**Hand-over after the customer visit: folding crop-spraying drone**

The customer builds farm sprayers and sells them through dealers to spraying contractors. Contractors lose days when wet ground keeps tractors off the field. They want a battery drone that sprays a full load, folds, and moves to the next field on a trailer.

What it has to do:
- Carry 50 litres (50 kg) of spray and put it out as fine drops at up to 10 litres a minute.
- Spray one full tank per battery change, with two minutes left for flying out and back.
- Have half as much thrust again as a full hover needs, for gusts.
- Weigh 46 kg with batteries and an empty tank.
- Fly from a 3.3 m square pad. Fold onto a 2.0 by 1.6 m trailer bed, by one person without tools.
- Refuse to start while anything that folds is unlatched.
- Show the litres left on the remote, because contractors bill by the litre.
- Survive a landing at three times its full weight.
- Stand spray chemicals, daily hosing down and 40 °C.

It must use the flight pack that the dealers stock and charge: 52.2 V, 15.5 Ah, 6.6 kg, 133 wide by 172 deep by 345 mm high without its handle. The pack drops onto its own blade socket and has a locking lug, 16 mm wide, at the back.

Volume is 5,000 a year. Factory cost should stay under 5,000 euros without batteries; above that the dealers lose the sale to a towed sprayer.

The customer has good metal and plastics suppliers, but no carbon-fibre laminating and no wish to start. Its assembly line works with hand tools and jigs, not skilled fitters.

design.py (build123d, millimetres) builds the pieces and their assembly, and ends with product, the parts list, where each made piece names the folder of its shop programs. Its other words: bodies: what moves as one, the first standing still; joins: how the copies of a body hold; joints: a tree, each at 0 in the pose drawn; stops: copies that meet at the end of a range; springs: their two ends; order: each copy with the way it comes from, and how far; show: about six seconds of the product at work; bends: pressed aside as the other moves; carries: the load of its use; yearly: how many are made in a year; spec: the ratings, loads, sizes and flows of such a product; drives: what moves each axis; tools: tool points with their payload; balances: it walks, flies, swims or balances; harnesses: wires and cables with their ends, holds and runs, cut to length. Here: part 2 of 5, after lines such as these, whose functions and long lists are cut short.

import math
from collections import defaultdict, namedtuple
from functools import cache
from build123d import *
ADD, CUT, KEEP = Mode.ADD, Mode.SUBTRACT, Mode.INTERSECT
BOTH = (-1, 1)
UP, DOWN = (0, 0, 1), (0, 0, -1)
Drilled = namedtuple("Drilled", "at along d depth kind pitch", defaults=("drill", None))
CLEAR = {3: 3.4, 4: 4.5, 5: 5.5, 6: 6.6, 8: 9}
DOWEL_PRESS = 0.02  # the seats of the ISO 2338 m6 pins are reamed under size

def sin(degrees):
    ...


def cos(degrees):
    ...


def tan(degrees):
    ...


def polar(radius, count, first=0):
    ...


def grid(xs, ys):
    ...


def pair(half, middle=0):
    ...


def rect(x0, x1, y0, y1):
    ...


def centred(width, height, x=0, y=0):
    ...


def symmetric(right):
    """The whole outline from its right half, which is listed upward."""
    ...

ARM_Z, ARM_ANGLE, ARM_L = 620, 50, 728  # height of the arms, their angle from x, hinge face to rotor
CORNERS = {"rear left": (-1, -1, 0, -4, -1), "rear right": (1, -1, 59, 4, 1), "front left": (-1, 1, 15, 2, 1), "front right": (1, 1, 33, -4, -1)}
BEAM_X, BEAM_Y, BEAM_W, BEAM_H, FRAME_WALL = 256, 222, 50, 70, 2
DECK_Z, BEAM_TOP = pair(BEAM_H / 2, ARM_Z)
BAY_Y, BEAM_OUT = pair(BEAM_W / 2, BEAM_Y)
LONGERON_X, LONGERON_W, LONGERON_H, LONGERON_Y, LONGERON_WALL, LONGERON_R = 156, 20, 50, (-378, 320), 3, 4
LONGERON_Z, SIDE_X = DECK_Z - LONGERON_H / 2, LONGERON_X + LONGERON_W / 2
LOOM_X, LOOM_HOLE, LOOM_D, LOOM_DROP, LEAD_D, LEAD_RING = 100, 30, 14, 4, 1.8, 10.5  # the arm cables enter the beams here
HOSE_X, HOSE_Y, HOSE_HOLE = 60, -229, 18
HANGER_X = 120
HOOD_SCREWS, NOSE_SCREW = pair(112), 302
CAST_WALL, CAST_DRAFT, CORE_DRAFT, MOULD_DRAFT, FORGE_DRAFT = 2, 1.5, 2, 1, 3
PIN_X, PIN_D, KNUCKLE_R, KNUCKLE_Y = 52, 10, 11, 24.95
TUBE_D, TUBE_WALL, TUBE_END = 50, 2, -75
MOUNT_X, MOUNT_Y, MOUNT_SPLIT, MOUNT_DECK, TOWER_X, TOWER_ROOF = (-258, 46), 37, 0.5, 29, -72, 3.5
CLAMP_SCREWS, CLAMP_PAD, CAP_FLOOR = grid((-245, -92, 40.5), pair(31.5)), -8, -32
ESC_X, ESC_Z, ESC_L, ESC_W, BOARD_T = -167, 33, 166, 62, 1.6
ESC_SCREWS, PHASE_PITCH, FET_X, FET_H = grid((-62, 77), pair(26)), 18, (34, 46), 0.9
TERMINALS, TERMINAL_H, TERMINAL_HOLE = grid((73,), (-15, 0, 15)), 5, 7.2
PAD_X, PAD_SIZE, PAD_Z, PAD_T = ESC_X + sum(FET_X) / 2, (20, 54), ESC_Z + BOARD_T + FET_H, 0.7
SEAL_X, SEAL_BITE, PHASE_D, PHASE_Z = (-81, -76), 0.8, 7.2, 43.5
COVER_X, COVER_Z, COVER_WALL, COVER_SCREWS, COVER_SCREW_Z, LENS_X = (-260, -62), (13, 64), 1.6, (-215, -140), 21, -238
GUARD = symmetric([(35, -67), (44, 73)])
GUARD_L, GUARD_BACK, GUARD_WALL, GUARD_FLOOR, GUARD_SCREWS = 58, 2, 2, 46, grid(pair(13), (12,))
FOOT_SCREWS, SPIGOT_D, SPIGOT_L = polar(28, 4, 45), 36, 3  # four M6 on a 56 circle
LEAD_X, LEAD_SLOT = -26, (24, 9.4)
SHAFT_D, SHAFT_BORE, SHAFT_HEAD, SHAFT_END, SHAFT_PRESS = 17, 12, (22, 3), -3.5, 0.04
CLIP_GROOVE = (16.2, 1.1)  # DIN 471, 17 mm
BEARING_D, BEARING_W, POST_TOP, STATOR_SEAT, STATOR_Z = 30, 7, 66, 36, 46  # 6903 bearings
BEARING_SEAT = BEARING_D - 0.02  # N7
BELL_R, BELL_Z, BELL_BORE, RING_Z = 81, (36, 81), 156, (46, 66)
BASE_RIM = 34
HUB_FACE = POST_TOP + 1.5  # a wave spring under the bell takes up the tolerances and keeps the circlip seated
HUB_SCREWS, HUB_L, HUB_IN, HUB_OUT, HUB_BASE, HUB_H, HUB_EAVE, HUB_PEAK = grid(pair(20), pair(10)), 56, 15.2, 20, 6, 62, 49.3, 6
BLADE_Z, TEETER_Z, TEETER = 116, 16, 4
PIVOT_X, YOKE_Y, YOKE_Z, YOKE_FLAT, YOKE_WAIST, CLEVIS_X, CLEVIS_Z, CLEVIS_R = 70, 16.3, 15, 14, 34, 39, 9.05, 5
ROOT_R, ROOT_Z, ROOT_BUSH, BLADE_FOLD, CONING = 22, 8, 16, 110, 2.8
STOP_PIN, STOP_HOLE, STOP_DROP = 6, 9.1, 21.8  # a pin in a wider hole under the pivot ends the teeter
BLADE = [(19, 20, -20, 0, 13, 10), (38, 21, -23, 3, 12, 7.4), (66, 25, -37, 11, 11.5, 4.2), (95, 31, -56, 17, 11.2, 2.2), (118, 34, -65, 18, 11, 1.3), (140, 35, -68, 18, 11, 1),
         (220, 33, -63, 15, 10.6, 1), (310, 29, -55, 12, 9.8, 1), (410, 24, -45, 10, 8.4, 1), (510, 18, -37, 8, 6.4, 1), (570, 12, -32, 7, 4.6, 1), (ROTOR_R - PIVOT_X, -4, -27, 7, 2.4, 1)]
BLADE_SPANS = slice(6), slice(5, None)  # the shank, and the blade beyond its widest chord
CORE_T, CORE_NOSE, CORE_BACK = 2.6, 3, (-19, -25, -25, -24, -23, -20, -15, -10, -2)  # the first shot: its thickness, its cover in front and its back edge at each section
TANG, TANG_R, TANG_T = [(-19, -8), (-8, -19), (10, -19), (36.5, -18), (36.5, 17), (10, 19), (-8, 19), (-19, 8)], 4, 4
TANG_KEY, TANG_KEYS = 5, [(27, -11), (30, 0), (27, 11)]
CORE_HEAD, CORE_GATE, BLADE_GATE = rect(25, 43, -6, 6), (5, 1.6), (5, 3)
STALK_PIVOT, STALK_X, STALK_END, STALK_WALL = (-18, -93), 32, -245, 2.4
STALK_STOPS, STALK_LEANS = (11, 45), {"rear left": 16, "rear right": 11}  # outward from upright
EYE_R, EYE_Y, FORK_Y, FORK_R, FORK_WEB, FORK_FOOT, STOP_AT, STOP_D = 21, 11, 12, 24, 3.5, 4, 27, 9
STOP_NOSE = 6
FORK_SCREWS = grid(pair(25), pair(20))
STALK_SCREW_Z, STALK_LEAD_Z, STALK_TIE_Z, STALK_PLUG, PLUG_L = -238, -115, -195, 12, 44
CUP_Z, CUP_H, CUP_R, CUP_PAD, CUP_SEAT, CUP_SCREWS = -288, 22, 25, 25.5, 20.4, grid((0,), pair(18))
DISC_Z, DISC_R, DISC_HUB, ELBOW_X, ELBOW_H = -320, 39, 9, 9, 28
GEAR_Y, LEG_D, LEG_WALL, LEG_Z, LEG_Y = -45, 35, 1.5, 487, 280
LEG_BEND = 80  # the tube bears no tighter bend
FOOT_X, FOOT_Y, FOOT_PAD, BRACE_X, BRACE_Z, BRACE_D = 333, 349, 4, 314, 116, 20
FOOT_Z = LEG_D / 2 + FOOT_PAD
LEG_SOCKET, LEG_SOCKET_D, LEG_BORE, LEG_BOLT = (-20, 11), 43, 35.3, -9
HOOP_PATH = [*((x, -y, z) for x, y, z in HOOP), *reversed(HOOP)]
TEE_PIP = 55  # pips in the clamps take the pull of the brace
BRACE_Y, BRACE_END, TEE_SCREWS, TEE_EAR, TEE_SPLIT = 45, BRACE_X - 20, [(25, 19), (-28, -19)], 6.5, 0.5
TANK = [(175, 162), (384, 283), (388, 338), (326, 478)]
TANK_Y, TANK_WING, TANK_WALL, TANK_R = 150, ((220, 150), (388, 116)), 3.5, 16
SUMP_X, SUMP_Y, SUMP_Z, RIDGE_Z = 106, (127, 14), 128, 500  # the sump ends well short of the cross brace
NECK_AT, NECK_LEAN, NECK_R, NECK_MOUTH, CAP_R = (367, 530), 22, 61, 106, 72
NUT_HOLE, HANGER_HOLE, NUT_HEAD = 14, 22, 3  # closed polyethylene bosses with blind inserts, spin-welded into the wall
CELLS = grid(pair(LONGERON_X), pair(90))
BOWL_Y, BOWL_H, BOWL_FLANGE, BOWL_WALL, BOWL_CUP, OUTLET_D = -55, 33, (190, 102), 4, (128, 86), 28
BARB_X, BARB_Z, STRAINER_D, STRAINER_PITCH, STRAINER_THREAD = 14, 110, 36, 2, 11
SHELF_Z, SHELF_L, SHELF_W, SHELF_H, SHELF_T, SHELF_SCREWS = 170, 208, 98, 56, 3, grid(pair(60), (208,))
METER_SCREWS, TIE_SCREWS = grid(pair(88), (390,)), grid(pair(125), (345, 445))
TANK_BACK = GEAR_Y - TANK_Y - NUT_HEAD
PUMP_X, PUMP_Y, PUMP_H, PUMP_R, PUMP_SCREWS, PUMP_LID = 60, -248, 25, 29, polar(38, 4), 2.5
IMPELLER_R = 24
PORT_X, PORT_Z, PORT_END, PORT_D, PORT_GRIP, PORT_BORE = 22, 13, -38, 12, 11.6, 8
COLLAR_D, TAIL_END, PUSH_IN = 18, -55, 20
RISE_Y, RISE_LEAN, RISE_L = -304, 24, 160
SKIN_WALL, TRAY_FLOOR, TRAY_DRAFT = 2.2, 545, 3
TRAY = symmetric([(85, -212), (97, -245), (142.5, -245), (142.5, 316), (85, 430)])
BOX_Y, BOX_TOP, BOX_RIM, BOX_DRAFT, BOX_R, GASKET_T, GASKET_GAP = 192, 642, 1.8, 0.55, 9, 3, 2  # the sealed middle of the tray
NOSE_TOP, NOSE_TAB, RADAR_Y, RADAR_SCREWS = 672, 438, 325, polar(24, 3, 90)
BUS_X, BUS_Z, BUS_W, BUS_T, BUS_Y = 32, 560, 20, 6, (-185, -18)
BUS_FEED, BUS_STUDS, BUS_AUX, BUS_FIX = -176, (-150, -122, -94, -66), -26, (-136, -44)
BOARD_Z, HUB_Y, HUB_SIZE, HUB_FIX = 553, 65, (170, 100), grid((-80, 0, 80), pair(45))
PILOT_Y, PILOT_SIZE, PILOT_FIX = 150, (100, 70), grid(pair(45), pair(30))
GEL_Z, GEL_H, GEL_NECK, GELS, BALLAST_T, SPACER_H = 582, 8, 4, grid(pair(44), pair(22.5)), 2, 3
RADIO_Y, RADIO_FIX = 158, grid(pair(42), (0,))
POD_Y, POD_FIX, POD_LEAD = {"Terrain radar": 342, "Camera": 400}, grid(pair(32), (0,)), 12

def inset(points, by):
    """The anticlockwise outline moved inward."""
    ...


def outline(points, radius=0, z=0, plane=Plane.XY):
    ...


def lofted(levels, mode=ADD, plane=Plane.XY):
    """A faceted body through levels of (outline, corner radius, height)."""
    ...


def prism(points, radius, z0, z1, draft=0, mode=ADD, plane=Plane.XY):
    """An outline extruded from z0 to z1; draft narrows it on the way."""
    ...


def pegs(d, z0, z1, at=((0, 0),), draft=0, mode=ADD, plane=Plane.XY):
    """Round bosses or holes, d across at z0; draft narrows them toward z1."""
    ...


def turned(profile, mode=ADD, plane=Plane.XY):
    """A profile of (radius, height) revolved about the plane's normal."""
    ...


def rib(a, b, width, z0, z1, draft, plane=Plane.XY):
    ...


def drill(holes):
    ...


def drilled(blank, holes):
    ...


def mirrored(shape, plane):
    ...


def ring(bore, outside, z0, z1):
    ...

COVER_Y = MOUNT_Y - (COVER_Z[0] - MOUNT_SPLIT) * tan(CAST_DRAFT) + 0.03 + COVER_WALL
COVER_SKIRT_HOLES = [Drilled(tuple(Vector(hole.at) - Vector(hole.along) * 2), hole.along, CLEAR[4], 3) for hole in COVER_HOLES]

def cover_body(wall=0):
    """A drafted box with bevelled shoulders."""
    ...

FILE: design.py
def cover_room():
    """The inside of the controller's cover, open at the end that straddles the tower."""
    with BuildPart() as inside:
        add(cover_body(COVER_WALL))
        prism(rect(TOWER_X, COVER_X[1] + 10, *pair(COVER_Y - COVER_WALL)), 0, COVER_Z[0], 58.2, CAST_DRAFT)
        pegs(TUBE_D + 1, COVER_X[0] - 2, COVER_X[0] + 4, plane=Plane.YZ)
    return inside.part


@cache
def controller_cover_blank():
    with BuildPart() as cover:
        add(cover_body())
        for y in range(-30, 31, 10):
            rib((LENS_X + 22, y), (COVER_X[1] - 22, y), 2, COVER_Z[1] - 0.5, COVER_Z[1] + 3, 4)
        add(cover_room(), mode=CUT)
        for x in FET_X:  # these ribs lead the heat from the transistors' tops to the fins
            prism(centred(4.6, PAD_SIZE[1], ESC_X + x), 1, PAD_Z + PAD_T, COVER_Z[1] - 1, -CAST_DRAFT)
        prism(centred(22, 40, LENS_X), 3, COVER_Z[1] - COVER_WALL, COVER_Z[1], -4, CUT)
    return cover.part


def make_controller_cover():
    return drilled(controller_cover_blank(), COVER_SKIRT_HOLES)


SEAL_HOLES = [Drilled((SEAL_X[1], y, PHASE_Z), (-1, 0, 0), PHASE_D, SEAL_X[1] - SEAL_X[0]) for _, y in TERMINALS]


def controller_seal_blank():
    """A rubber frame round the board on which the cover shuts; its end wall grips the motor's leads."""
    with BuildPart() as seal:
        prism(rect(*SEAL_X, -50, 50), 0, MOUNT_DECK, COVER_Z[1], MOULD_DRAFT)
        prism(rect(-270, SEAL_X[0] + 1, -50, 50), 0, MOUNT_DECK, MOUNT_DECK + 3)
        add(cover_body(COVER_WALL - SEAL_BITE), mode=KEEP)
        prism(centred(ESC_L + 2, ESC_W + 1, ESC_X), 3, MOUNT_DECK, MOUNT_DECK + 3, -3, CUT)
    return seal.part


def make_controller_seal():
    return drilled(controller_seal_blank(), SEAL_HOLES)


def make_lamp_lens():
    with BuildPart() as lens:
        prism(centred(32, 52), 6, 0, 5, 15)
        prism(centred(27, 47), 3.5, 0, 3, 15, CUT)
    return lens.part


GUARD_RECESS = symmetric([(15, -56), (25, -42), (29, 40), (19, 54)])
GUARD_PEGS = grid((0,), pair(30))


def make_guard():
    """The orange bumper of an arm tip: y is up, z runs out along the arm."""
    levels = lambda wall: [(inset(GUARD, wall), 14 - wall, GUARD_BACK), (inset(GUARD, wall + 1.5), 14 - wall, GUARD_L - 9), (inset(GUARD, wall + 3), 13 - wall, GUARD_L - 3 - wall / 2), (inset(GUARD, wall / 2 + 6.5), 11 - wall, GUARD_L - wall)]
    with BuildPart() as guard:
        lofted(levels(0))
        lofted(levels(GUARD_WALL), CUT)
        prism(inset(GUARD_RECESS, -GUARD_WALL), 6, GUARD_L - 1, GUARD_FLOOR - GUARD_WALL, 3)
        prism(GUARD_RECESS, 4, GUARD_L, GUARD_FLOOR, 3, CUT)
        pegs(8.2, GUARD_BACK, GUARD_FLOOR - 1, GUARD_SCREWS, -MOULD_DRAFT)
        pegs(3.4, GUARD_BACK, 16, GUARD_SCREWS, 0.5, CUT)
        pegs(6, GUARD_FLOOR, 18, GUARD_SCREWS, MOULD_DRAFT, CUT)
        pegs(4.1, GUARD_FLOOR - GUARD_WALL, GUARD_FLOOR, GUARD_PEGS, mode=CUT)
    return guard.part


def make_guard_back():
    lip = inset(GUARD, GUARD_WALL + 0.3)
    with BuildPart() as back:
        prism(GUARD, 14, 0, GUARD_BACK, MOULD_DRAFT)
        prism(lip, 11.7, GUARD_BACK, GUARD_BACK + 4, 3)
        prism(inset(lip, 1.6), 10, GUARD_BACK, GUARD_BACK + 4, -MOULD_DRAFT, CUT)
        pegs(CLEAR[4], 0, GUARD_BACK, GUARD_SCREWS, -MOULD_DRAFT, CUT)
    return back.part


def make_guard_panel():
    """The ribbed pad in the guard's recess."""
    edge = inset(GUARD_RECESS, 4)
    with BuildPart() as panel:
        prism(edge, 3, 0, 15, 3)
        for y in range(-36, 37, 9):
            half = 26.5 + y / 20
            rib((-half + 0.6, y), (half - 0.6, y), 2, 0, 11, 2)
        prism(inset(edge, GUARD_WALL), 1.5, 0, 15 - GUARD_WALL, 3, CUT)
        for end in (-GUARD_WALL, 14):
            pegs(4, 0, end, GUARD_PEGS, 0.5 if end < 0 else -0.5)
    return panel.part


# ---------------------------------------------------------------- motor
FOOT_HOLES = [Drilled((x, y, 0), UP, 6, 11, "blind") for x, y in FOOT_SCREWS]
STOCK, LEAD_IN = 0.5, 0.5  # on the turned faces of die castings


@cache
def motor_base_blank():
    low, high = -SPIGOT_L - STOCK, POST_TOP + STOCK
    with BuildPart() as base:
        turned([(14.6, low), (18.4, low), (18.5, -STOCK), (34, -STOCK), (34.7, 23), (37, 25), (77.5, 25), (80.3, 28), (80.5, BASE_RIM), (78.8, BASE_RIM), (78.5, 29), (76.4, 26.7), (35.5, 26.7), (32.6, 24),
                (31.8, 3), (20.2, 3), (19.4, STATOR_Z + STOCK), (18.8, STATOR_Z + STOCK), (18.3, high), (14.6, high), (14.3, high - BEARING_W), (13.9, high - BEARING_W), (13.2, BASE_RIM),
                (13.9, BEARING_W - STOCK), (14.2, BEARING_W - STOCK)])
        for post, inner, outer in zip(polar(18, 4, 45), polar(23.4, 4, 45), polar(33, 4, 45)):
            rib(inner, outer, 10, 2, 16.5, CORE_DRAFT)
            rib(post, outer, 3, 2, 22, CORE_DRAFT)
        pegs(4.6, -STOCK, 12.5, FOOT_SCREWS, CORE_DRAFT, CUT)
        pegs(22, 23, 29, polar(57, 10), -4, CUT)  # cooling air and drains
        prism(centred(LEAD_SLOT[1] - 0.6, LEAD_SLOT[0] - 0.6, LEAD_X), 4, -1, 3.5, -3, CUT)
    return base.part


def make_motor_base():
    seat, spigot, post = BEARING_SEAT / 2, SPIGOT_D / 2 - 0.03, STATOR_SEAT / 2 - 0.02
    with BuildPart() as base:
        add(motor_base_blank())
        turned([(0, -5), (36, -5), (36, 0), (spigot, 0), (spigot, LEAD_IN - SPIGOT_L), (spigot - LEAD_IN, -SPIGOT_L), (seat + LEAD_IN, -SPIGOT_L), (seat, LEAD_IN - SPIGOT_L), (seat, BEARING_W), (0, BEARING_W)], CUT)
        turned([(0, POST_TOP - BEARING_W), (seat, POST_TOP - BEARING_W), (seat, POST_TOP - LEAD_IN), (seat + LEAD_IN, POST_TOP), (post - LEAD_IN, POST_TOP), (post, POST_TOP - LEAD_IN), (post, STATOR_Z), (22, STATOR_Z), (22, 70), (0, 70)], CUT)
        drill(FOOT_HOLES)
    return base.part


BELL_HOLES = [Drilled((x, y, BELL_Z[1]), DOWN, 5, 11, "tap") for x, y in HUB_SCREWS]


@cache
def motor_bell_blank():
    low, top = BELL_Z
    with BuildPart() as bell:
        turned([(77.7, low), (BELL_R, low), (BELL_R - 0.7, top - 6), (BELL_R - 1.7, top - 6), (BELL_R - 2.2, top - 2.2), (BELL_R - 6, top), (7.7, top), (8.2, HUB_FACE - STOCK), (10.4, HUB_FACE - STOCK), (12, HUB_FACE + 3), (12.6, top - 4), (30, top - 4),
                (34, top - 1.6), (74.6, top - 1.6), (76.6, top - 4)])
        for inner, outer in zip(polar(12, 8, 0), polar(77.5, 8, 0)):  # the ribs also fan the windings
            rib(inner, outer, 2.2, top - 1, top - 7, 3)
        pegs(10, top - 2, top - 11, HUB_SCREWS, 3)
    return bell.part


def make_motor_bell():
    bore, low = BELL_BORE / 2, BELL_Z[0]
    with BuildPart() as bell:
        add(motor_bell_blank())
        turned([(0, low), (bore + LEAD_IN, low), (bore, low + LEAD_IN), (bore, RING_Z[1]), (SHAFT_D, RING_Z[1]), (SHAFT_D, HUB_FACE), (SHAFT_D / 2, HUB_FACE), (SHAFT_D / 2, BELL_Z[1]), (0, BELL_Z[1])], CUT)
        drill(BELL_HOLES)
    return bell.part


SHAFT_TOP = BELL_Z[1] + SHAFT_HEAD[1]
SHAFT = [(SHAFT_D / 2 - LEAD_IN, SHAFT_END), (SHAFT_D / 2, SHAFT_END + 1), (SHAFT_D / 2, POST_TOP), ((SHAFT_D + SHAFT_PRESS) / 2, POST_TOP + 1), ((SHAFT_D + SHAFT_PRESS) / 2, BELL_Z[1]), (SHAFT_HEAD[0] / 2 - 0.03, BELL_Z[1]), (SHAFT_HEAD[0] / 2 - 0.03, SHAFT_TOP)]


def make_motor_shaft():
    with BuildPart() as shaft:
        turned([(SHAFT_BORE / 2, SHAFT_END), *SHAFT, (SHAFT_BORE / 2, SHAFT_TOP)])
        turned(rect(CLIP_GROOVE[0] / 2, SHAFT_D, -CLIP_GROOVE[1], 0), CUT)
    return shaft.part


# ---------------------------------------------------------------- rotor
HUB_SECTION = symmetric([(HUB_OUT, 0), (HUB_OUT, HUB_H), (HUB_IN, HUB_H), (HUB_IN, HUB_BASE + 0.6), (HUB_IN - 0.6, HUB_BASE)])
TEETER_HOLE = Drilled((0, HUB_OUT, BLADE_Z + TEETER_Z - BELL_Z[1]), (0, -1, 0), 8.02, 2 * HUB_OUT, "ream")
STOP_PIN_HOLE = Drilled((0, HUB_OUT, TEETER_HOLE.at[2] - STOP_DROP), (0, -1, 0), STOP_PIN - DOWEL_PRESS, 2 * HUB_OUT, "ream")
HUB_BASE_HOLES = [Drilled((0, 0, 0), UP, SHAFT_HEAD[0], HUB_BASE, "ream"), *(Drilled((x, y, 0), UP, CLEAR[5], HUB_BASE) for x, y in HUB_SCREWS)]


def make_rotor_hub():
    with BuildPart() as hub:
        prism(HUB_SECTION, 0, *pair(HUB_L / 2), plane=Plane.YZ)
        prism(symmetric([(HUB_L / 2, 0), (HUB_L / 2, HUB_EAVE), (HUB_PEAK, HUB_H)]), 0, *pair(HUB_L), mode=KEEP, plane=Plane.XZ)
        drill([TEETER_HOLE, STOP_PIN_HOLE, *HUB_BASE_HOLES])
    return hub.part


DAMPER = (56, 10, 15)  # squeezed by 1 under the level yoke


def make_teeter_damper():
    with BuildPart() as damper:
        Box(*DAMPER)
    return damper.part


YOKE_BUSH_HOLE = Drilled((0, YOKE_FLAT, TEETER_Z), (0, -1, 0), 10, 2 * YOKE_FLAT, "ream")
YOKE_STOP_HOLE = Drilled((0, YOKE_FLAT, TEETER_Z - STOP_DROP), (0, -1, 0), STOP_HOLE, 2 * YOKE_FLAT)
PIVOT_HOLES = [Drilled((x, 0, YOKE_Z), DOWN, PIN_D + 0.02, 2 * YOKE_Z, "ream") for x in pair(PIVOT_X)]
YOKE_POCKETS = [Drilled((side * (CLEVIS_X + 2), 0, 0), (-side, 0, 0), 17, 31, "seat") for side in BOTH]  # lighten the waist


@cache
def rotor_yoke_blank():
    plan, peak = centred(2 * (PIVOT_X + YOKE_Y + 1), 2 * YOKE_Y), TEETER_Z + 9
    with BuildPart() as yoke:
        prism(plan, 14, 0, peak, FORGE_DRAFT)
        prism(symmetric([(100, 0), (100, YOKE_Z), (24, YOKE_Z), (6, peak)]), 0, *pair(30), mode=KEEP, plane=Plane.XZ)
        prism(plan, 14, 0, -YOKE_Z, FORGE_DRAFT)
    return yoke.part


def make_rotor_yoke():
    with BuildPart() as yoke:
        add(rotor_yoke_blank())
        for side in BOTH:
            prism(centred(80, 2 * CLEVIS_Z, side * (CLEVIS_X + 40)), CLEVIS_R, *pair(30), mode=CUT, plane=Plane.XZ)
            prism(centred(2 * YOKE_WAIST, 10, 0, side * (YOKE_FLAT + 5)), 0, *pair(40), mode=CUT)
        drill([YOKE_BUSH_HOLE, YOKE_STOP_HOLE, *PIVOT_HOLES, *YOKE_POCKETS])
    return yoke.part


def blade_point(station, share, above):
    """The point at a share of the chord, so far above the camber line."""
    span, lead, trail, pitch, *_ = station
    y = lead + (trail - lead) * share
    camber = pitch / 110 * (lead - trail) * share * (1 - share)
    return Vector(span, y, max(0, span - BLADE[1][0]) * tan(CONING) + y * tan(pitch) + camber + above)


def blade_curve(station, face):
    """From the leading to the trailing edge: face 1 is the back, -1 the underside, 0 the camber line."""
    *_, thick, land = station
    points = []
    for share in (0, 0.04, 0.14, 0.32, 0.55, 0.8, 1):
        swell = 3.5 * share ** 0.5 * (1 - share) ** 2  # thickest at a fifth of the chord, so that lift does not twist the blade
        points.append(blade_point(station, share, face * (land + (thick - land) * swell) / 2))
    return Edge.make_spline(points, parameters=list(range(7)))


def core_curve(station, face):
    _, lead, trail, *_ = station
    front, back = CORE_NOSE, lead - CORE_BACK[CORE.index(station)]
    return Edge.make_spline([blade_point(station, behind / (lead - trail), face * CORE_T / 2) for behind in (front, (front + back) / 2, back)], parameters=[0, 1, 2])


def aerofoil(station, curve):
    back, under = curve(station, 1), curve(station, -1)
    return Face(Wire([back, Edge.make_line(back @ 1, under @ 1), under, Edge.make_line(under @ 0, back @ 0)]))


CORE = BLADE[1:len(CORE_BACK) + 1]


@cache
def make_anticlockwise_core():
    """The first shot, keyed on the tang, fills the thick front of the blade: the second then has even walls, and no voids."""
    with BuildPart() as core:
        for span in BLADE_SPANS:
            loft([aerofoil(station, core_curve) for station in BLADE[span] if station in CORE])
        for end in pair(TANG_T / 2 + 1.5):
            prism(CORE_HEAD, 2, 0, end, 3)
        add(make_blade_tang(), mode=CUT)
    return core.part


def make_clockwise_core():
    return mirrored(make_anticlockwise_core(), Plane.XZ)


def make_blade_tang():
    """Moulded into the root, it carries the blade's pull round the bush; the nylon keys through its holes."""
    with BuildPart() as tang:
        prism(TANG, TANG_R, *pair(TANG_T / 2))
        pegs(ROOT_BUSH, *pair(TANG_T), mode=CUT)
        pegs(TANG_KEY, *pair(TANG_T), TANG_KEYS, mode=CUT)
    return tang.part


CORE_TIP = Plane(core_curve(CORE[-1], 0) @ 0.5, (0, 1, 0), (1, 0, 0))


def core_stub():
    """What is left of the core's gate."""
    with BuildPart() as stub:
        prism(inset(centred(*CORE_GATE), -0.05), 0, -0.5, 0.14, plane=CORE_TIP)
    return stub.part


def blade_form():
    with BuildPart() as blade:
        for end in pair(ROOT_Z):
            with BuildSketch() as root:
                Circle(ROOT_R)
                with Locations((ROOT_R / 2, 0)):
                    Rectangle(ROOT_R, 2 * ROOT_R)
            extrude(root.sketch, end, taper=2)
            pegs(ROOT_BUSH, 0, end, mode=CUT)
        prism(centred(2, BLADE_GATE[0], 0.8 - ROOT_R), 0, *pair(BLADE_GATE[1] / 2))  # the flat on which the gate is cut off
        for span in BLADE_SPANS:
            loft([aerofoil(station, blade_curve) for station in BLADE[span]])
    return blade.part


@cache
def make_anticlockwise_blade():
    """Moulded over its tang and its core. Blades are weighed and fitted in pairs, alike within 0.5 g."""
    with BuildPart() as blade:
        add(blade_form())
        for insert in (make_blade_tang(), make_anticlockwise_core(), core_stub()):
            add(insert, mode=CUT)
    return blade.part


def make_clockwise_blade():
    return mirrored(make_anticlockwise_blade(), Plane.XZ)


# ---------------------------------------------------------------- spray stalk
FORK_H = CAP_FLOOR - STALK_PIVOT[1]
FORK_FOOT_HOLES = [Drilled((x, FORK_H, y - FORK_Y), (0, -1, 0), CLEAR[4], FORK_FOOT) for x, y in FORK_SCREWS if y > 0]


def stalk_cheek_blank():
    """One side of the stalk's fork: y is up, z runs outward along the pivot."""
    with BuildPart() as cheek:
        prism(symmetric([(FORK_R - 1, 0), (FORK_R - 4, 22), (33, FORK_H - 14), (33, FORK_H)]), 1, 0, FORK_WEB, 0.5)
        prism(rect(-33, 33, FORK_H - FORK_FOOT, FORK_H), 1, 0, 13.5, 0.5)
        pegs(2 * FORK_R, 0, 11, draft=2)
        for x in pair(13):
            rib((x, 16), (x, FORK_H - 1), 2.6, 1, 10, MOULD_DRAFT)
        pegs(2 * FORK_R - 6.5, 11, FORK_WEB, draft=2, mode=CUT)
        pegs(6.2, 0, FORK_WEB, draft=-MOULD_DRAFT, mode=CUT)
        pegs(STOP_D, 0, -7, [(0, STOP_AT)], 0.5)
        pegs(3.6, FORK_WEB, -5, [(0, STOP_AT)], 0.5, CUT)
    return cheek.part


def make_stalk_cheek():
    return drilled(stalk_cheek_blank(), FORK_FOOT_HOLES)


STALK_AXIS = Plane((STALK_X, 0, 0))
STALK = [(11.8, 2.4), (14.4, -11), (20.5, -23), (21.8, -150), (24.3, -185), (25, STALK_END)]
STALK_SCREW_HOLES = [Drilled((STALK_X, side * 24.9, STALK_SCREW_Z), (0, -side, 0), CLEAR[3], 4) for side in BOTH]
STALK_HOLES = [*STALK_SCREW_HOLES, Drilled((STALK_X - 21.5, 0, STALK_LEAD_Z), (1, 0, 0), STALK_PLUG, 5, "tap", 1),
               *(Drilled((STALK_X + 24.6 * x, 24.6 * y, z), (-x, -y, 0), 3.5, 4) for turn, zs in ((90, (-190, -200, -210)), (70, (-195, -205)), (110, (-195, -205))) for x, y in polar(1, 2, turn) for z in zs)]  # vents


def stalk_room(beyond=0):
    with BuildPart() as room:
        turned([(0, 0), (9.8, 0), *((r - STALK_WALL, z) for r, z in STALK[1:]), (STALK[-1][0] - STALK_WALL, STALK_END - 1 - beyond), (0, STALK_END - 1 - beyond)], plane=STALK_AXIS)
    return room.part


@cache
def stalk_blank():
    with BuildPart() as stalk:
        for end in BOTH:
            pegs(2 * EYE_R, 0, end * EYE_Y, draft=MOULD_DRAFT, plane=Plane.XZ)
            prism([(0, 0), (0, -EYE_R + 1), (STALK_X, -44), (STALK_X, 0)], 0, 0, end * 1.5, MOULD_DRAFT, plane=Plane.XZ)
            for a, b in (((16, 10), (STALK_X - 2, 0)), ((-3, -19), (STALK_X - 12, -42))):
                rib(a, b, STALK_WALL, 0, end * 8, MOULD_DRAFT, Plane.XZ)
            for lean, side in zip(STALK_STOPS, BOTH):  # two noses meet the pegs of the fork
                off = side * (STOP_D + STOP_NOSE) / 2
                rib(*((r * sin(lean) + off * cos(lean), r * cos(lean) - off * sin(lean)) for r in (EYE_R - 5, STOP_AT + 2)), STOP_NOSE, 0, end * (EYE_Y - 0.5), 0.5, Plane.XZ)
            prism(rect(STALK_X + 22, STALK_X + 31, *pair(8, STALK_TIE_Z)), 1, 0, end * 2, 2, plane=Plane.XZ)  # bridge for the hose's tie
        turned([(0, STALK[0][1]), *STALK, (0, STALK_END)], plane=STALK_AXIS)
        add(stalk_room(), mode=CUT)
        for end in BOTH:
            pegs(2 * EYE_R - 5.4, end * EYE_Y, end * 1.5, draft=MOULD_DRAFT, mode=CUT, plane=Plane.XZ)
            pegs(11.4, 0, end * EYE_Y, draft=MOULD_DRAFT, plane=Plane.XZ)
            for hub, rim in zip(polar(5, 6, 20), polar(EYE_R - 2, 6, 20)):
                rib(hub, rim, 2.2, 0, end * EYE_Y, MOULD_DRAFT, Plane.XZ)
            pegs(6.2, 0, end * EYE_Y, draft=-0.5, mode=CUT, plane=Plane.XZ)
            prism(centred(10, 58, STALK_X, -78), 4, end * 15, end * 24, -3, CUT, Plane.XZ)  # long side vent
        prism(centred(2.5, 7, STALK_X + 26.5, STALK_TIE_Z), 0, -3, 3, mode=CUT, plane=Plane.XZ)
    return stalk.part


def make_stalk():
    return drilled(stalk_blank(), STALK_HOLES)


CUP_HOLE = Drilled((CUP_PAD - CUP_H / 2 * tan(0.5), 0, -CUP_H / 2), (-1, 0, 0), 10.2, 7)


def feed_cup_blank():
    """Leads the liquid round the motor's shaft onto the middle of the disc."""
    with BuildPart() as cup:
        pegs(2 * CUP_R, 0, -CUP_H, draft=MOULD_DRAFT)
        prism(rect(20, CUP_PAD, -8, 8), 1, 0, -CUP_H, 0.5)
        pegs(2 * CUP_R - 5, 0, 2.5 - CUP_H, draft=MOULD_DRAFT, mode=CUT)
        prism(rect(CUP_SEAT + 0.15, 23, -8, 8), 0, 0, 1 - CUP_H, -0.5)
        for x, y in CUP_SCREWS:
            prism(centred(7.4, 9, x, y + math.copysign(1, y)), 3, 0, 1 - CUP_H, -0.5)
        pegs(CLEAR[3], -CUP_H, 0, CUP_SCREWS, -0.5, CUT)
        pegs(18, -CUP_H, 3 - CUP_H, draft=-3, mode=CUT)
    return cup.part


def make_feed_cup():
    return drilled(feed_cup_blank(), [CUP_HOLE])


def make_atomizer_disc():
    with BuildPart() as disc:
        turned([(0, 0), (DISC_R, 0), (DISC_R - 0.1, 2.4), (8, 2.4), (5.6, 4), (5.5, DISC_HUB), (0, DISC_HUB)])
        for radius, count in ((DISC_R - 2.5, 36), (DISC_R - 11, 24)):  # two rings of teeth break up the film
            pegs(2.6, 2, 7, polar(radius, count), 4)
        with BuildSketch():
            Circle(3.11)
            with Locations((4.61, 0)):
                Rectangle(4, 8, mode=CUT)  # the shaft's flat drives it
        extrude(amount=DISC_HUB, taper=0.5, mode=CUT)
    return disc.part


# ---------------------------------------------------------------- landing gear
HOOP_HOLES = [Drilled((SIDE_X + LEG_BOLT, y, LEG_Z - LEG_D / 2), UP, CLEAR[5], LEG_D) for y in pair(LEG_Y)]


def make_landing_hoop():
    with BuildPart() as hoop:
        with BuildLine() as path:
            FilletPolyline(*HOOP_PATH, radius=LEG_BEND)
        with BuildSketch(Plane(HOOP_PATH[0], z_dir=(1, 0, 0))):
            Circle(LEG_D / 2)
            Circle(LEG_D / 2 - LEG_WALL, mode=CUT)
        sweep(path=path.line)
        drill(HOOP_HOLES)
    return hoop.part


BRACE_HOLES = [Drilled((BRACE_D / 2, 0, z), (-1, 0, 0), 6.2, BRACE_D) for z in pair(BRACE_X - TEE_PIP)]


def make_cross_brace():
    return drilled(ring(BRACE_D - 2 * LEG_WALL, BRACE_D, *pair(BRACE_END)), BRACE_HOLES)


TEE_ENDS = rect(-70, 40, -30, 30)
TEE_HOLES = [Drilled((x, -y, TEE_SPLIT), UP, 4, TEE_EAR - TEE_SPLIT, "tap") for x, y in TEE_SCREWS]


def tee_clamp_blank():
    """Half of the clamp between hoop (along y) and brace (along -x); each half takes the screws of the other."""
    with BuildPart() as tee:
        pegs(LEG_D + 5, *pair(32), plane=Plane.XZ)
        pegs(BRACE_D + 6, -72, 0, plane=Plane.YZ)
        prism(TEE_ENDS, 0, TEE_SPLIT, 25, CAST_DRAFT, KEEP)
        prism(rect(-34, 31, -25, 25), 6, TEE_SPLIT, 3, CAST_DRAFT)
        prism(centred(14, 5), 2, LEG_D / 2 - 2, LEG_D / 2 + 10, 3)
        pegs(9.6, TEE_SPLIT, TEE_EAR, [(x, side * y) for x, y in TEE_SCREWS for side in BOTH], CAST_DRAFT)
        pegs(LEG_D, *pair(32), mode=CUT, plane=Plane.XZ)
        pegs(BRACE_D, -72, 0, mode=CUT, plane=Plane.YZ)
        pegs(5.9, BRACE_D / 2 + 1, BRACE_D / 2 - 2, [(-TEE_PIP, 0)], 3)
        pegs(CLEAR[4], TEE_EAR, TEE_SPLIT, TEE_SCREWS, -3, CUT)
    return tee.part


def make_tee_clamp():
    return drilled(tee_clamp_blank(), TEE_HOLES)


def make_foot_pad():
    """A rubber shoe that springs over the hoop and is bonded to it; its mouth faces +y."""
    bore = LEG_D / 2 + 0.05
    with BuildPart() as pad:
        turned([(bore, -22), (FOOT_Z - 2, -22), (FOOT_Z, -19), (FOOT_Z, 19), (FOOT_Z - 2, 22), (bore, 22)])
        prism(symmetric([(8, 0), (18, 25)]), 0, *pair(25), mode=CUT)
    return pad.part


# ---------------------------------------------------------------- tank
NECKS = [Plane((side * NECK_AT[0], 0, NECK_AT[1]), (0, -1, 0), (side * sin(NECK_LEAN), 0, cos(NECK_LEAN))) for side in BOTH]
# The bayonet of each neck: two lugs, their reach, lower and upper face, half their arc; the cap's quarter turn
NECK_LUG, NECK_LUG_Z, NECK_LUG_ARC, CAP_TURN = 3.5, (-9, -5), 43, 90
CELL_NUTS = [Drilled((x, y, RIDGE_Z), DOWN, HANGER_HOLE, TANK_WALL + 1) for x, y in CELLS]
SHELF_NUTS, METER_NUTS, TIE_NUTS = ([Drilled((x, -TANK_Y, z), (0, 1, 0), NUT_HOLE, TANK_WALL + 1) for x, z in places] for places in (SHELF_SCREWS, METER_SCREWS, TIE_SCREWS))
TANK_NUTS, OUTLET_HOLE = SHELF_NUTS + METER_NUTS + TIE_NUTS, Drilled((0, BOWL_Y, SUMP_Z), UP, OUTLET_D, TANK_WALL + 1)
TANK_HOLES = [*CELL_NUTS, *TANK_NUTS, OUTLET_HOLE]


def tank_lobe(front, plan, radius, wall, draft=0):
    """The front half of a faceted block with rounded edges, from its front and top views."""
    with BuildPart() as lobe:
        prism(inset(front, wall), 0, 0, -TANK_Y - 10, draft, plane=Plane.XZ)
        prism(inset(plan, wall), 0, 0, 600, mode=KEEP)
        fillet([edge for edge in lobe.edges() if edge.center().Y > 1], radius - wall)
    return lobe.part


def sectors(profile, start, arc, mode=ADD, plane=Plane.XY):
    """Two opposite arcs of a profile of (radius, height)."""
    for turn in (start, start + 180):
        ray = Plane(plane.location * Rot(0, 0, turn))
        revolve(outline(profile, plane=Plane(ray.origin, ray.x_dir, -ray.y_dir)), Axis(plane.origin, plane.z_dir), arc, mode=mode)


def tank_neck(neck, wall):
    with BuildPart() as tube:
        turned([(0, -170), (NECK_R - wall, -170), (NECK_R - wall, -wall - 0.7), (NECK_R - wall - 2.5, -wall), (0, -wall)], plane=neck)
        if not wall:
            sectors(rect(NECK_R - 1, NECK_R + NECK_LUG, *NECK_LUG_Z), 90 - NECK_LUG_ARC, 2 * NECK_LUG_ARC, plane=neck)
            for end in BOTH:  # a pip under the cap
                pegs(10, end * (NECK_R - 1), end * (NECK_R + 2), [(0, -32)], 30, plane=Plane(neck.origin, neck.y_dir, neck.x_dir))
    return tube.part


@cache
def tank_half(sump_y, wall=0):
    """One half of the closed tank, or of the room inside its wall, drawn toward the front."""
    (crease, back), (tip, edge) = TANK_WING
    sump = tank_lobe(symmetric([(SUMP_X, SUMP_Z), (SUMP_X + 10, 220)]), centred(400, 2 * sump_y), 9, wall)
    ridges = [tank_lobe([(x + dx, z) for dx, z in symmetric([(40, 450), (27, RIDGE_Z)])], centred(800, 240), 9, wall) for x in pair(LONGERON_X)]
    with BuildPart() as half:
        add(tank_lobe(symmetric(TANK), symmetric([(tip + 20, -20), (tip + 20, edge - 4), (crease, back)]), TANK_R, wall, 2))
        for lobe in (sump, *ridges, *(tank_neck(neck, wall) for neck in NECKS)):
            add(lobe)
            fillet([seam for seam in half.edges(Select.NEW) if abs(seam.center().Y) > 1 or seam.bounding_box().size.Y > 1], 4 + wall)
        split(bisect_by=Plane.XZ, keep=Keep.BOTTOM)
    return half.part


def tank_body(wall=0):
    with BuildPart() as body:
        add(mirrored(tank_half(SUMP_Y[0], wall), Plane.XZ))
        add(tank_half(SUMP_Y[1], wall))
    return body.part


def make_tank():
    with BuildPart() as tank:
        add(tank_body())
        add(tank_body(TANK_WALL), mode=CUT)
        for neck in NECKS:
            pegs(NECK_MOUTH, 1, -TANK_WALL - 1, mode=CUT, plane=neck)
        drill(TANK_HOLES)
    return tank.part


CAP_T, CAP_SKIRT, CAP_RIM, CAP_BORE, GLAND_D = 2.6, -16.5, -17, NECK_R + NECK_LUG + 0.8, 12
CAP_SEAL, SEAL_T, SEAL_GAP = (NECK_MOUTH - 2.5, 2 * NECK_R - 8), 5, 3.7
CAP_LUG_Z, CAP_LUG_ARC = NECK_LUG_Z[0] - SEAL_GAP, 50
CAP_LUG_START, CAP_WINDOW_R = 87 + NECK_LUG_ARC - CAP_LUG_ARC, NECK_R + 0.3

def cap_lugs():
    with BuildPart() as lugs:
        sectors(rect(NECK_R + 0.8, CAP_BORE + 1, CAP_SKIRT, CAP_LUG_Z), CAP_LUG_START, CAP_LUG_ARC)
        for turn in (CAP_LUG_START, CAP_LUG_START + 180):  # the ramps draw the cap down
            prism([(-1, CAP_LUG_Z - 2.3), (22, CAP_LUG_Z), (-1, CAP_LUG_Z)], 0, 50, CAP_R, mode=CUT, plane=Plane.YZ.rotated((0, 0, turn)))
        for x, y in polar(1, 2, -CAP_TURN / 2):  # the stops
            prism(rect(NECK_R + 0.8, CAP_BORE + 1, -2.2, 2.2), 0, 0, CAP_LUG_Z, 0.6, plane=Plane((0, 0, 0), (x, y, 0), UP))
    return lugs.part


def make_filler_cap():
    with BuildPart() as cap:
        turned([(0, 0), (CAP_BORE - 0.2, 0), (CAP_BORE, CAP_SKIRT), (CAP_BORE + 2, CAP_SKIRT), (CAP_BORE + 2.3, 0), (CAP_R - 2.4, 0), (CAP_R - 1.9, CAP_RIM), (CAP_R, CAP_RIM), (CAP_R - 0.4, 1), (CAP_R - 2, CAP_T), (0, CAP_T)])
        turned([(NECK_MOUTH / 2 - r, z) for r, z in ((2.4, 0), (2.2, -8), (1, -8), (0.4, -6.5), (0.3, 0))])  # centres the cap and carries the seal
        pegs(2.8, CAP_RIM, 0, polar(CAP_R - 0.2, 24), MOULD_DRAFT)
        window = [(CAP_WINDOW_R, CAP_SKIRT + 1), (CAP_BORE + 0.05, CAP_SKIRT + 1), (CAP_BORE + 0.25, CAP_T), (CAP_WINDOW_R - 0.3, CAP_T)]
        sectors(window, CAP_LUG_START - 1, CAP_LUG_ARC + 1, CUT)  # the mould reaches the lugs here, outside the seal
        add(cap_lugs())
        pegs(GLAND_D + 0.3, 0, CAP_T, draft=-MOULD_DRAFT, mode=CUT)
    return cap.part


def make_cap_seal():
    return ring(*CAP_SEAL, 0, SEAL_T)


BARB_HOLES = [Drilled((x, -BOWL_CUP[1] / 2 + (SUMP_Z - BARB_Z - 9) * tan(0.5), BARB_Z - SUMP_Z), (0, 1, 0), GLAND_D + 0.2, BOWL_WALL + 1) for x in pair(BARB_X)]
STRAINER_HOLE = Drilled((0, 0, -BOWL_H), UP, STRAINER_D, STRAINER_THREAD, "tap", STRAINER_PITCH)


def outlet_bowl_blank():
    with BuildPart() as bowl:
        prism(centred(*BOWL_FLANGE), 14, 0, -BOWL_WALL, MOULD_DRAFT)
        prism(centred(*BOWL_CUP), 14, 0, -BOWL_H, 0.5)
        fillet(bowl.edges().group_by(Axis.Z)[0], 5)
        for y in pair(12):
            lofted([(centred(186, 3, 0, y), 0, -1), (centred(176, 2.2, 0, y), 0, -20)])
        prism(inset(centred(*BOWL_CUP), BOWL_WALL), 10, 0, BOWL_WALL - BOWL_H, 0.5, CUT)
        pegs(STRAINER_D + 7, 2 - BOWL_H, STRAINER_THREAD - BOWL_H, draft=MOULD_DRAFT)
        pegs(STRAINER_D - 2.4, -BOWL_H, STRAINER_THREAD - BOWL_H, draft=0.5, mode=CUT)
    return bowl.part


def make_outlet_bowl():
    return drilled(outlet_bowl_blank(), [*BARB_HOLES, STRAINER_HOLE])


# ---------------------------------------------------------------- pumps
SHELF = [(-SHELF_W, -SHELF_T), (0, -SHELF_T), (0, SHELF_H), (-SHELF_T, SHELF_H), (-SHELF_T, 2), (-SHELF_T - 2, 0), (-SHELF_W, 0)]
PUMP_HOLES = [Drilled((side * PUMP_X + x, PUMP_Y - TANK_BACK + y, 0), DOWN, CLEAR[4], SHELF_T) for side in BOTH for x, y in PUMP_SCREWS]
SHELF_HOLES = PUMP_HOLES + [Drilled((x, 0, z - SHELF_Z), (0, -1, 0), CLEAR[6], SHELF_T) for x, z in SHELF_SCREWS]


def make_pump_shelf():
    with BuildPart() as shelf:
        prism(SHELF, 0, *pair(SHELF_L / 2), plane=Plane.YZ)
        drill(SHELF_HOLES)
    return shelf.part


PORTS, SEAL_STEP, AXLE_BOSS = grid(pair(PORT_X), (PORT_Z,)), 2.5, 9
SEAL_BORE, SEAL_SPIGOT = 61.2, 57.9  # the gland of a 57.5 x 2 O-ring
SEAL_LEAD, SEAL_LEAD_ANGLE, SEAL_EDGE_R = 1.5, 20, 0.5  # its lead-in, to ISO 3601-2
SEAL_TOP = PUMP_H - SEAL_LEAD
SEAL_FLOOR = SEAL_TOP - SEAL_STEP
PORT_HOLES = [Drilled((x, PORT_END, z), (0, 1, 0), PORT_D, 8, "blind", 1.5) for x, z in PORTS]


def port_cores(beyond=0):
    with BuildPart() as cores:
        pegs(PORT_BORE - 0.6, 6, 1 - PORT_END + beyond, PORTS, -0.5, plane=Plane.XZ)
        pegs(10, -PORT_END - 11, 1 - PORT_END + beyond, PORTS, -0.5, plane=Plane.XZ)
    return cores.part


def pump_chamber():
    """The impeller's room, with the O-ring's step and lead-in, and the stripper between inlet and outlet."""
    with BuildPart() as room:
        turned([(0, AXLE_BOSS), (3.9, AXLE_BOSS), (4, 3), (PUMP_R - 0.2, 3), (PUMP_R, SEAL_FLOOR), (SEAL_BORE / 2 - 0.05, SEAL_FLOOR), (SEAL_BORE / 2, SEAL_TOP), (0, SEAL_TOP)])
        pegs(SEAL_BORE, SEAL_TOP, PUMP_H, draft=-SEAL_LEAD_ANGLE)
        with BuildPart(mode=CUT):
            prism(symmetric([(11, -PUMP_R - 3), (8.5, -21)]), 0, 2, 18.5, 0.5)
            pegs(2 * IMPELLER_R + 0.9, 2, 18.5, draft=-0.5, mode=CUT)
        pegs(3.96, 0.9, AXLE_BOSS + 1, draft=-0.1)  # the axle's seat
    return room.part


@cache
def pump_housing_blank():
    with BuildPart() as housing:
        for end in (0, PUMP_H):
            pegs(2 * PUMP_R + 7, PORT_Z, end, draft=0.5)
            for (x, y), turn in zip(PUMP_SCREWS, range(0, 360, 90)):
                lug = Plane((x, y, 0), (cos(turn), sin(turn), 0), UP)
                prism(rect(-9.5, 4.6, -4.6, 4.6), 3, PORT_Z, end, 0.5, plane=lug)
                prism(rect(-5.2, 2.25, -2.25, 2.25), 2, PORT_Z, end, -0.5, CUT, lug)
        prism(rect(-8, 8, -30, -26.6), 1, 0, 16.5, 0.5, CUT)  # cores out the stripper
        pegs(PORT_D, 10, -PORT_END, PORTS, plane=Plane.XZ)
        pegs(COLLAR_D, -PORT_END - 10, -PORT_END, PORTS, plane=Plane.XZ)
        pegs(COLLAR_D, -PORT_END - 10, -PORT_END - 17, PORTS, 25, plane=Plane.XZ)
        add(pump_chamber(), mode=CUT)
        mouth = housing.edges().filter_by(GeomType.CIRCLE).filter_by_position(Axis.Z, SEAL_TOP - 0.1, PUMP_H + 0.1)
        fillet([edge for edge in mouth if abs(edge.radius - SEAL_BORE / 2) < 1], SEAL_EDGE_R)
        add(port_cores(), mode=CUT)
    return housing.part


def make_pump_housing():
    return drilled(pump_housing_blank(), PORT_HOLES)


WALL_Z, WALL_T = 19, 2.2  # the wet face of the wall between the two magnets


def make_pump_wall():
    land = SEAL_STEP - 0.3
    with BuildPart() as wall:
        pegs(86, PUMP_H, PUMP_H + PUMP_LID, draft=MOULD_DRAFT)
        pegs(SEAL_BORE - 0.4, PUMP_H, SEAL_TOP, draft=MOULD_DRAFT)  # keeps the O-ring below the housing's lead-in
        pegs(SEAL_SPIGOT, SEAL_TOP, SEAL_TOP - land, draft=MOULD_DRAFT)
        pegs(SEAL_SPIGOT - 2 * land * tan(MOULD_DRAFT), SEAL_TOP - land, WALL_Z, draft=SEAL_LEAD_ANGLE)  # leads into the O-ring
        fillet(wall.edges().filter_by(GeomType.CIRCLE).filter_by_position(Axis.Z, 0, SEAL_TOP - 0.1), SEAL_EDGE_R)
        pegs(2 * PUMP_R - 4.6, PUMP_H + PUMP_LID, WALL_Z + WALL_T, draft=MOULD_DRAFT, mode=CUT)
        chamfer(wall.faces().sort_by(Axis.Z)[-1].inner_wires().sort_by(SortBy.LENGTH)[-1].edges(), SEAL_LEAD)  # keeps the wall even behind the shoulder
        pegs(CLEAR[4], PUMP_H, PUMP_H + PUMP_LID, PUMP_SCREWS, -MOULD_DRAFT, CUT)
    return wall.part


IMPELLER_Z, MAGNET, THRUST_Z = (3.6, 11.4, 13.4), (10, 34, 5), WALL_Z - 1.05


def make_impeller():
    low, deck, top = IMPELLER_Z
    with BuildPart() as impeller:
        pegs(40, deck, top, draft=MOULD_DRAFT)
        pegs(12, deck, low, draft=MOULD_DRAFT)
        pegs(MAGNET[0] - 0.2, top, THRUST_Z)
        for root, inner, tip in zip(polar(5, 12), polar(MAGNET[1] / 2 + 0.6, 12), polar(IMPELLER_R, 12)):
            rib(root, tip, 1.8, deck, low + 0.4, MOULD_DRAFT)
            rib(inner, tip, 1.8, deck, top + MAGNET[2], MOULD_DRAFT)
        pegs(8.7, AXLE_BOSS + 0.3, 0, draft=-MOULD_DRAFT, mode=CUT)
        for end in (0, 20):
            pegs(4.15, deck, end, draft=-0.5, mode=CUT)
    return impeller.part


def make_delivery_hose():
    return ring(PORT_BORE, PORT_D, 8, RISE_L)


# ---------------------------------------------------------------- body shells
TRAY_UNDER = TRAY_FLOOR - SKIN_WALL
HANGERS = grid(pair(HANGER_X), pair(BEAM_Y))
BUS_BOSSES = grid(pair(BUS_X), BUS_FIX)
BOARD_BOSSES = [(x, middle + y) for middle, places in ((HUB_Y, HUB_FIX), (RADIO_Y, RADIO_FIX)) for x, y in places]
FIN_X, EDGE_CLIPS = 134, (-130, -40, 110)
FLOOR_GROMMETS, TANK_LOOM_D = grid(pair(102), (-25,)), 10.2  # the tank's cables come in here
BOX = centred(2 * TRAY[2][0], 2 * BOX_Y)
BOX_EDGE = inset(BOX, (BOX_TOP - DECK_Z) * tan(BOX_DRAFT))


def box_hole(end, x, z, d):
    """Through an end wall of the sealed box."""
    return Drilled((x, end * (BOX_Y + (DECK_Z - z) * tan(BOX_DRAFT)), z), (0, -end, 0), d, BOX_RIM + 2 * (BOX_TOP - z) * tan(BOX_DRAFT) + 0.3)


GLAND_HOLES = {corner: box_hole(end, side * LOOM_X, ARM_Z, LOOM_HOLE) for corner, (side, end, *_) in CORNERS.items()}
TONGUE_T, LEAD_Z = 3, 574
TONGUE_HOLES = [box_hole(-1, x, BUS_Z + BUS_T + TONGUE_T / 2, 25) for x in pair(BUS_X)]
LEAD_HOLES = {"batteries": box_hole(-1, 0, LEAD_Z, 8), **{unit: box_hole(1, x, LEAD_Z, 8) for unit, x in (("Terrain radar", -70), ("Radar base", 82), ("Camera", 66))}}
BREATHER_HOLE = box_hole(1, -15, 570, GLAND_D + 0.2)
BOX_HOLES = [*GLAND_HOLES.values(), *TONGUE_HOLES, *LEAD_HOLES.values(), BREATHER_HOLE]


def tray_room():
    """The hollow of the tray, less the end walls of the box."""
    wall = BOX_RIM + 2 * (BOX_TOP - DECK_Z) * tan(BOX_DRAFT)
    with BuildPart() as room:
        prism(inset(TRAY, SKIN_WALL), 7, DECK_Z, TRAY_FLOOR, TRAY_DRAFT)
        prism(BOX, BOX_R, DECK_Z, TRAY_FLOOR, -BOX_DRAFT, CUT)
        floor = centred(*(2 * (half - wall - (DECK_Z - TRAY_FLOOR) * tan(draft)) for half, draft in zip(BOX[2], (TRAY_DRAFT - 1, BOX_DRAFT))))
        lofted([(floor, 7, TRAY_FLOOR), (inset(BOX, wall), 7, DECK_Z), (inset(BOX_EDGE, BOX_RIM), 7, BOX_TOP)])
    return room.part


def tray_blank():
    with BuildPart() as tray:
        prism(BOX, BOX_R, DECK_Z, BOX_TOP, BOX_DRAFT)
        prism(TRAY, 8, DECK_Z, TRAY_UNDER, TRAY_DRAFT)
        prism(centred(18, 18, 0, NOSE_TAB - 1), 4, DECK_Z, DECK_Z - 4, MOULD_DRAFT)
        add(tray_room(), mode=CUT)
        for x, y in grid(pair(FIN_X - SKIN_WALL / 2), EDGE_CLIPS):
            rib((x, y - 8), (x, y + 8), SKIN_WALL - 0.2, DECK_Z, TRAY_FLOOR - 1, -0.5)
        posts = [(x, PILOT_Y + y) for x, y in GELS]
        pegs(11, GEL_Z, TRAY_FLOOR - 1, posts, -MOULD_DRAFT)
        pegs(7, GEL_Z - SKIN_WALL, TRAY_UNDER, posts, -MOULD_DRAFT, CUT)
        pegs(GEL_NECK, GEL_Z - SKIN_WALL, GEL_Z, posts, mode=CUT)
        pegs(CLEAR[4], DECK_Z - 4, DECK_Z, [(0, NOSE_TAB)], MOULD_DRAFT, CUT)
        pegs(19, TRAY_UNDER, DECK_Z, HANGERS, 2)
        pegs(19 - 2 * SKIN_WALL, TRAY_UNDER, DECK_Z - SKIN_WALL, HANGERS, 2, CUT)
        pegs(CLEAR[4], DECK_Z - SKIN_WALL, DECK_Z, HANGERS, mode=CUT)
        pegs(7.6, BUS_Z, TRAY_FLOOR - 1, BUS_BOSSES, -MOULD_DRAFT)
        pegs(3.3, BUS_Z, TRAY_FLOOR + 1, BUS_BOSSES, 0.5, CUT)
        pegs(5.8, BOARD_Z, TRAY_FLOOR - 1, BOARD_BOSSES, -MOULD_DRAFT)
        pegs(2.3, BOARD_Z, TRAY_FLOOR - 0.5, BOARD_BOSSES, 0.5, CUT)
        rib((0, BUS_Y[0] + 2), (0, BUS_Y[1]), 1.8, TRAY_FLOOR - 1, BUS_Z + BUS_T, 0.5)  # between the poles
        prism(centred(2 * BUS_X + BUS_W + 4, 12, 0, TRAY[0][1]), 0, BUS_Z + 2, DECK_Z, -TRAY_DRAFT, CUT)
        pegs(HOSE_HOLE, TRAY_UNDER, TRAY_FLOOR, FLOOR_GROMMETS, mode=CUT)
        pegs(4, TRAY_UNDER, TRAY_FLOOR, grid(pair(98), pair(204)), mode=CUT)  # drains outside the box
        for y in POD_Y.values():
            pegs(CLEAR[4], TRAY_UNDER, TRAY_FLOOR, [(x, y) for x, _ in POD_FIX], mode=CUT)
            pegs(POD_LEAD + 0.4, TRAY_UNDER, TRAY_FLOOR, [(0, y)], mode=CUT)
    return tray.part


def make_tray():
    return drilled(tray_blank(), BOX_HOLES)


HOOD_Y, HOOD_SHOULDER = BAY_Y - 0.5, BOX_TOP + GASKET_GAP
HOOD_SKIRT = centred(298, 2 * HOOD_Y)
HOOD_GASKET = (inset(HOOD_SKIRT, SKIN_WALL + 0.3), 7.7), (inset(BOX_EDGE, 4.5), BOX_R - 5)  # a little larger than the top of the skirt, which grips it


def make_hood_gasket():
    with BuildPart() as gasket:
        for (edge, radius), mode in zip(HOOD_GASKET, (ADD, CUT)):
            prism(edge, radius, 0, GASKET_T, mode=mode)
    return gasket.part


def shell_levels(levels, wall):
    """The levels of a cover moved inward by a wall."""
    last = len(levels) - 1
    return [(inset(edge, wall * (0.5 if k == last else 1)), radius - wall, z - wall * k / last) for k, (edge, radius, z) in enumerate(levels)]


HOOD = [(centred(278, 377), 8, HOOD_SHOULDER), (centred(276, 375), 12, 658), (centred(200, 318), 24, 686)]
NOSE = [(symmetric([(149, BEAM_OUT + 2), (149, 306), (85, 430)]), 8, DECK_Z), (symmetric([(144, BEAM_OUT + 4), (144, 304), (78, 418)]), 10, 642), (symmetric([(104, BEAM_OUT + 14), (104, 306), (50, 384)]), 16, NOSE_TOP)]


def hood_notches():
    with BuildPart() as notches:
        for x, y in grid(pair(LOOM_X), pair(HOOD_Y)):
            prism(centred(40, 12, x, y), 0, DECK_Z, ARM_Z + 18, TRAY_DRAFT)
    return notches.part


def cover_ears(screws):
    for x, y in screws:
        prism(centred(20, 20, x, y), 4, DECK_Z, DECK_Z + SKIN_WALL, MOULD_DRAFT)
    pegs(CLEAR[4], DECK_Z, DECK_Z + SKIN_WALL, screws, mode=CUT)


def make_hood():
    """Its skirt sheds the water outside the box, and its shoulder presses the gasket on the box's rim."""
    with BuildPart() as hood:
        prism(HOOD_SKIRT, 10, DECK_Z, HOOD_SHOULDER + SKIN_WALL, BOX_DRAFT)
        lofted(HOOD)
        cover_ears(grid(pair(LONGERON_X), HOOD_SCREWS))
        prism(inset(HOOD_SKIRT, SKIN_WALL), 8, DECK_Z, HOOD_SHOULDER, BOX_DRAFT, CUT)
        lofted(shell_levels(HOOD, SKIN_WALL), CUT)
        add(hood_notches(), mode=CUT)
    return hood.part


def make_nose_cover():
    with BuildPart() as nose:
        lofted(NOSE)
        cover_ears([*grid(pair(LONGERON_X), (NOSE_SCREW,)), (0, NOSE_TAB)])
        lofted(shell_levels(NOSE, SKIN_WALL), CUT)
        pegs(CLEAR[4], NOSE_TOP - SKIN_WALL, NOSE_TOP, [(x, RADAR_Y + y) for x, y in RADAR_SCREWS], mode=CUT)
        pegs(POD_LEAD + 0.4, NOSE_TOP - SKIN_WALL, NOSE_TOP, [(0, RADAR_Y)], mode=CUT)
    return nose.part


BUS_HOLES = [*(Drilled((0, y, BUS_T), DOWN, d, BUS_T, "tap") for d, ys in ((6, (BUS_FEED,)), (5, BUS_STUDS), (4, (BUS_AUX,))) for y in ys), *(Drilled((0, y, BUS_T), DOWN, CLEAR[4], BUS_T) for y in BUS_FIX)]


def make_busbar():
    with BuildPart() as bar:
        prism(rect(*pair(BUS_W / 2), *BUS_Y), 0, 0, BUS_T)
        drill(BUS_HOLES)
    return bar.part


BOARD_R, BOARD_HOLE = 3, 3.2
BALLAST_HOLES = [Drilled((x, y, BALLAST_T), DOWN, 3, BALLAST_T, "tap") for x, y in PILOT_FIX]


def make_pilot_plate():
    """Carries the flight controller on four gel pads; its mass tunes them to 15 Hz, well under the rotors' 33."""
    with BuildPart() as plate:
        prism(centred(*PILOT_SIZE), BOARD_R, 0, BALLAST_T)
        pegs(GEL_NECK, 0, BALLAST_T, GELS, mode=CUT)
        drill(BALLAST_HOLES)
    return plate.part


def bare_board(size, screws):
    with BuildPart() as board:
        with BuildSketch():
            RectangleRounded(*size, BOARD_R)
            with Locations(*screws):
                Circle(BOARD_HOLE / 2, mode=CUT)
        extrude(amount=BOARD_T)
    return board.part
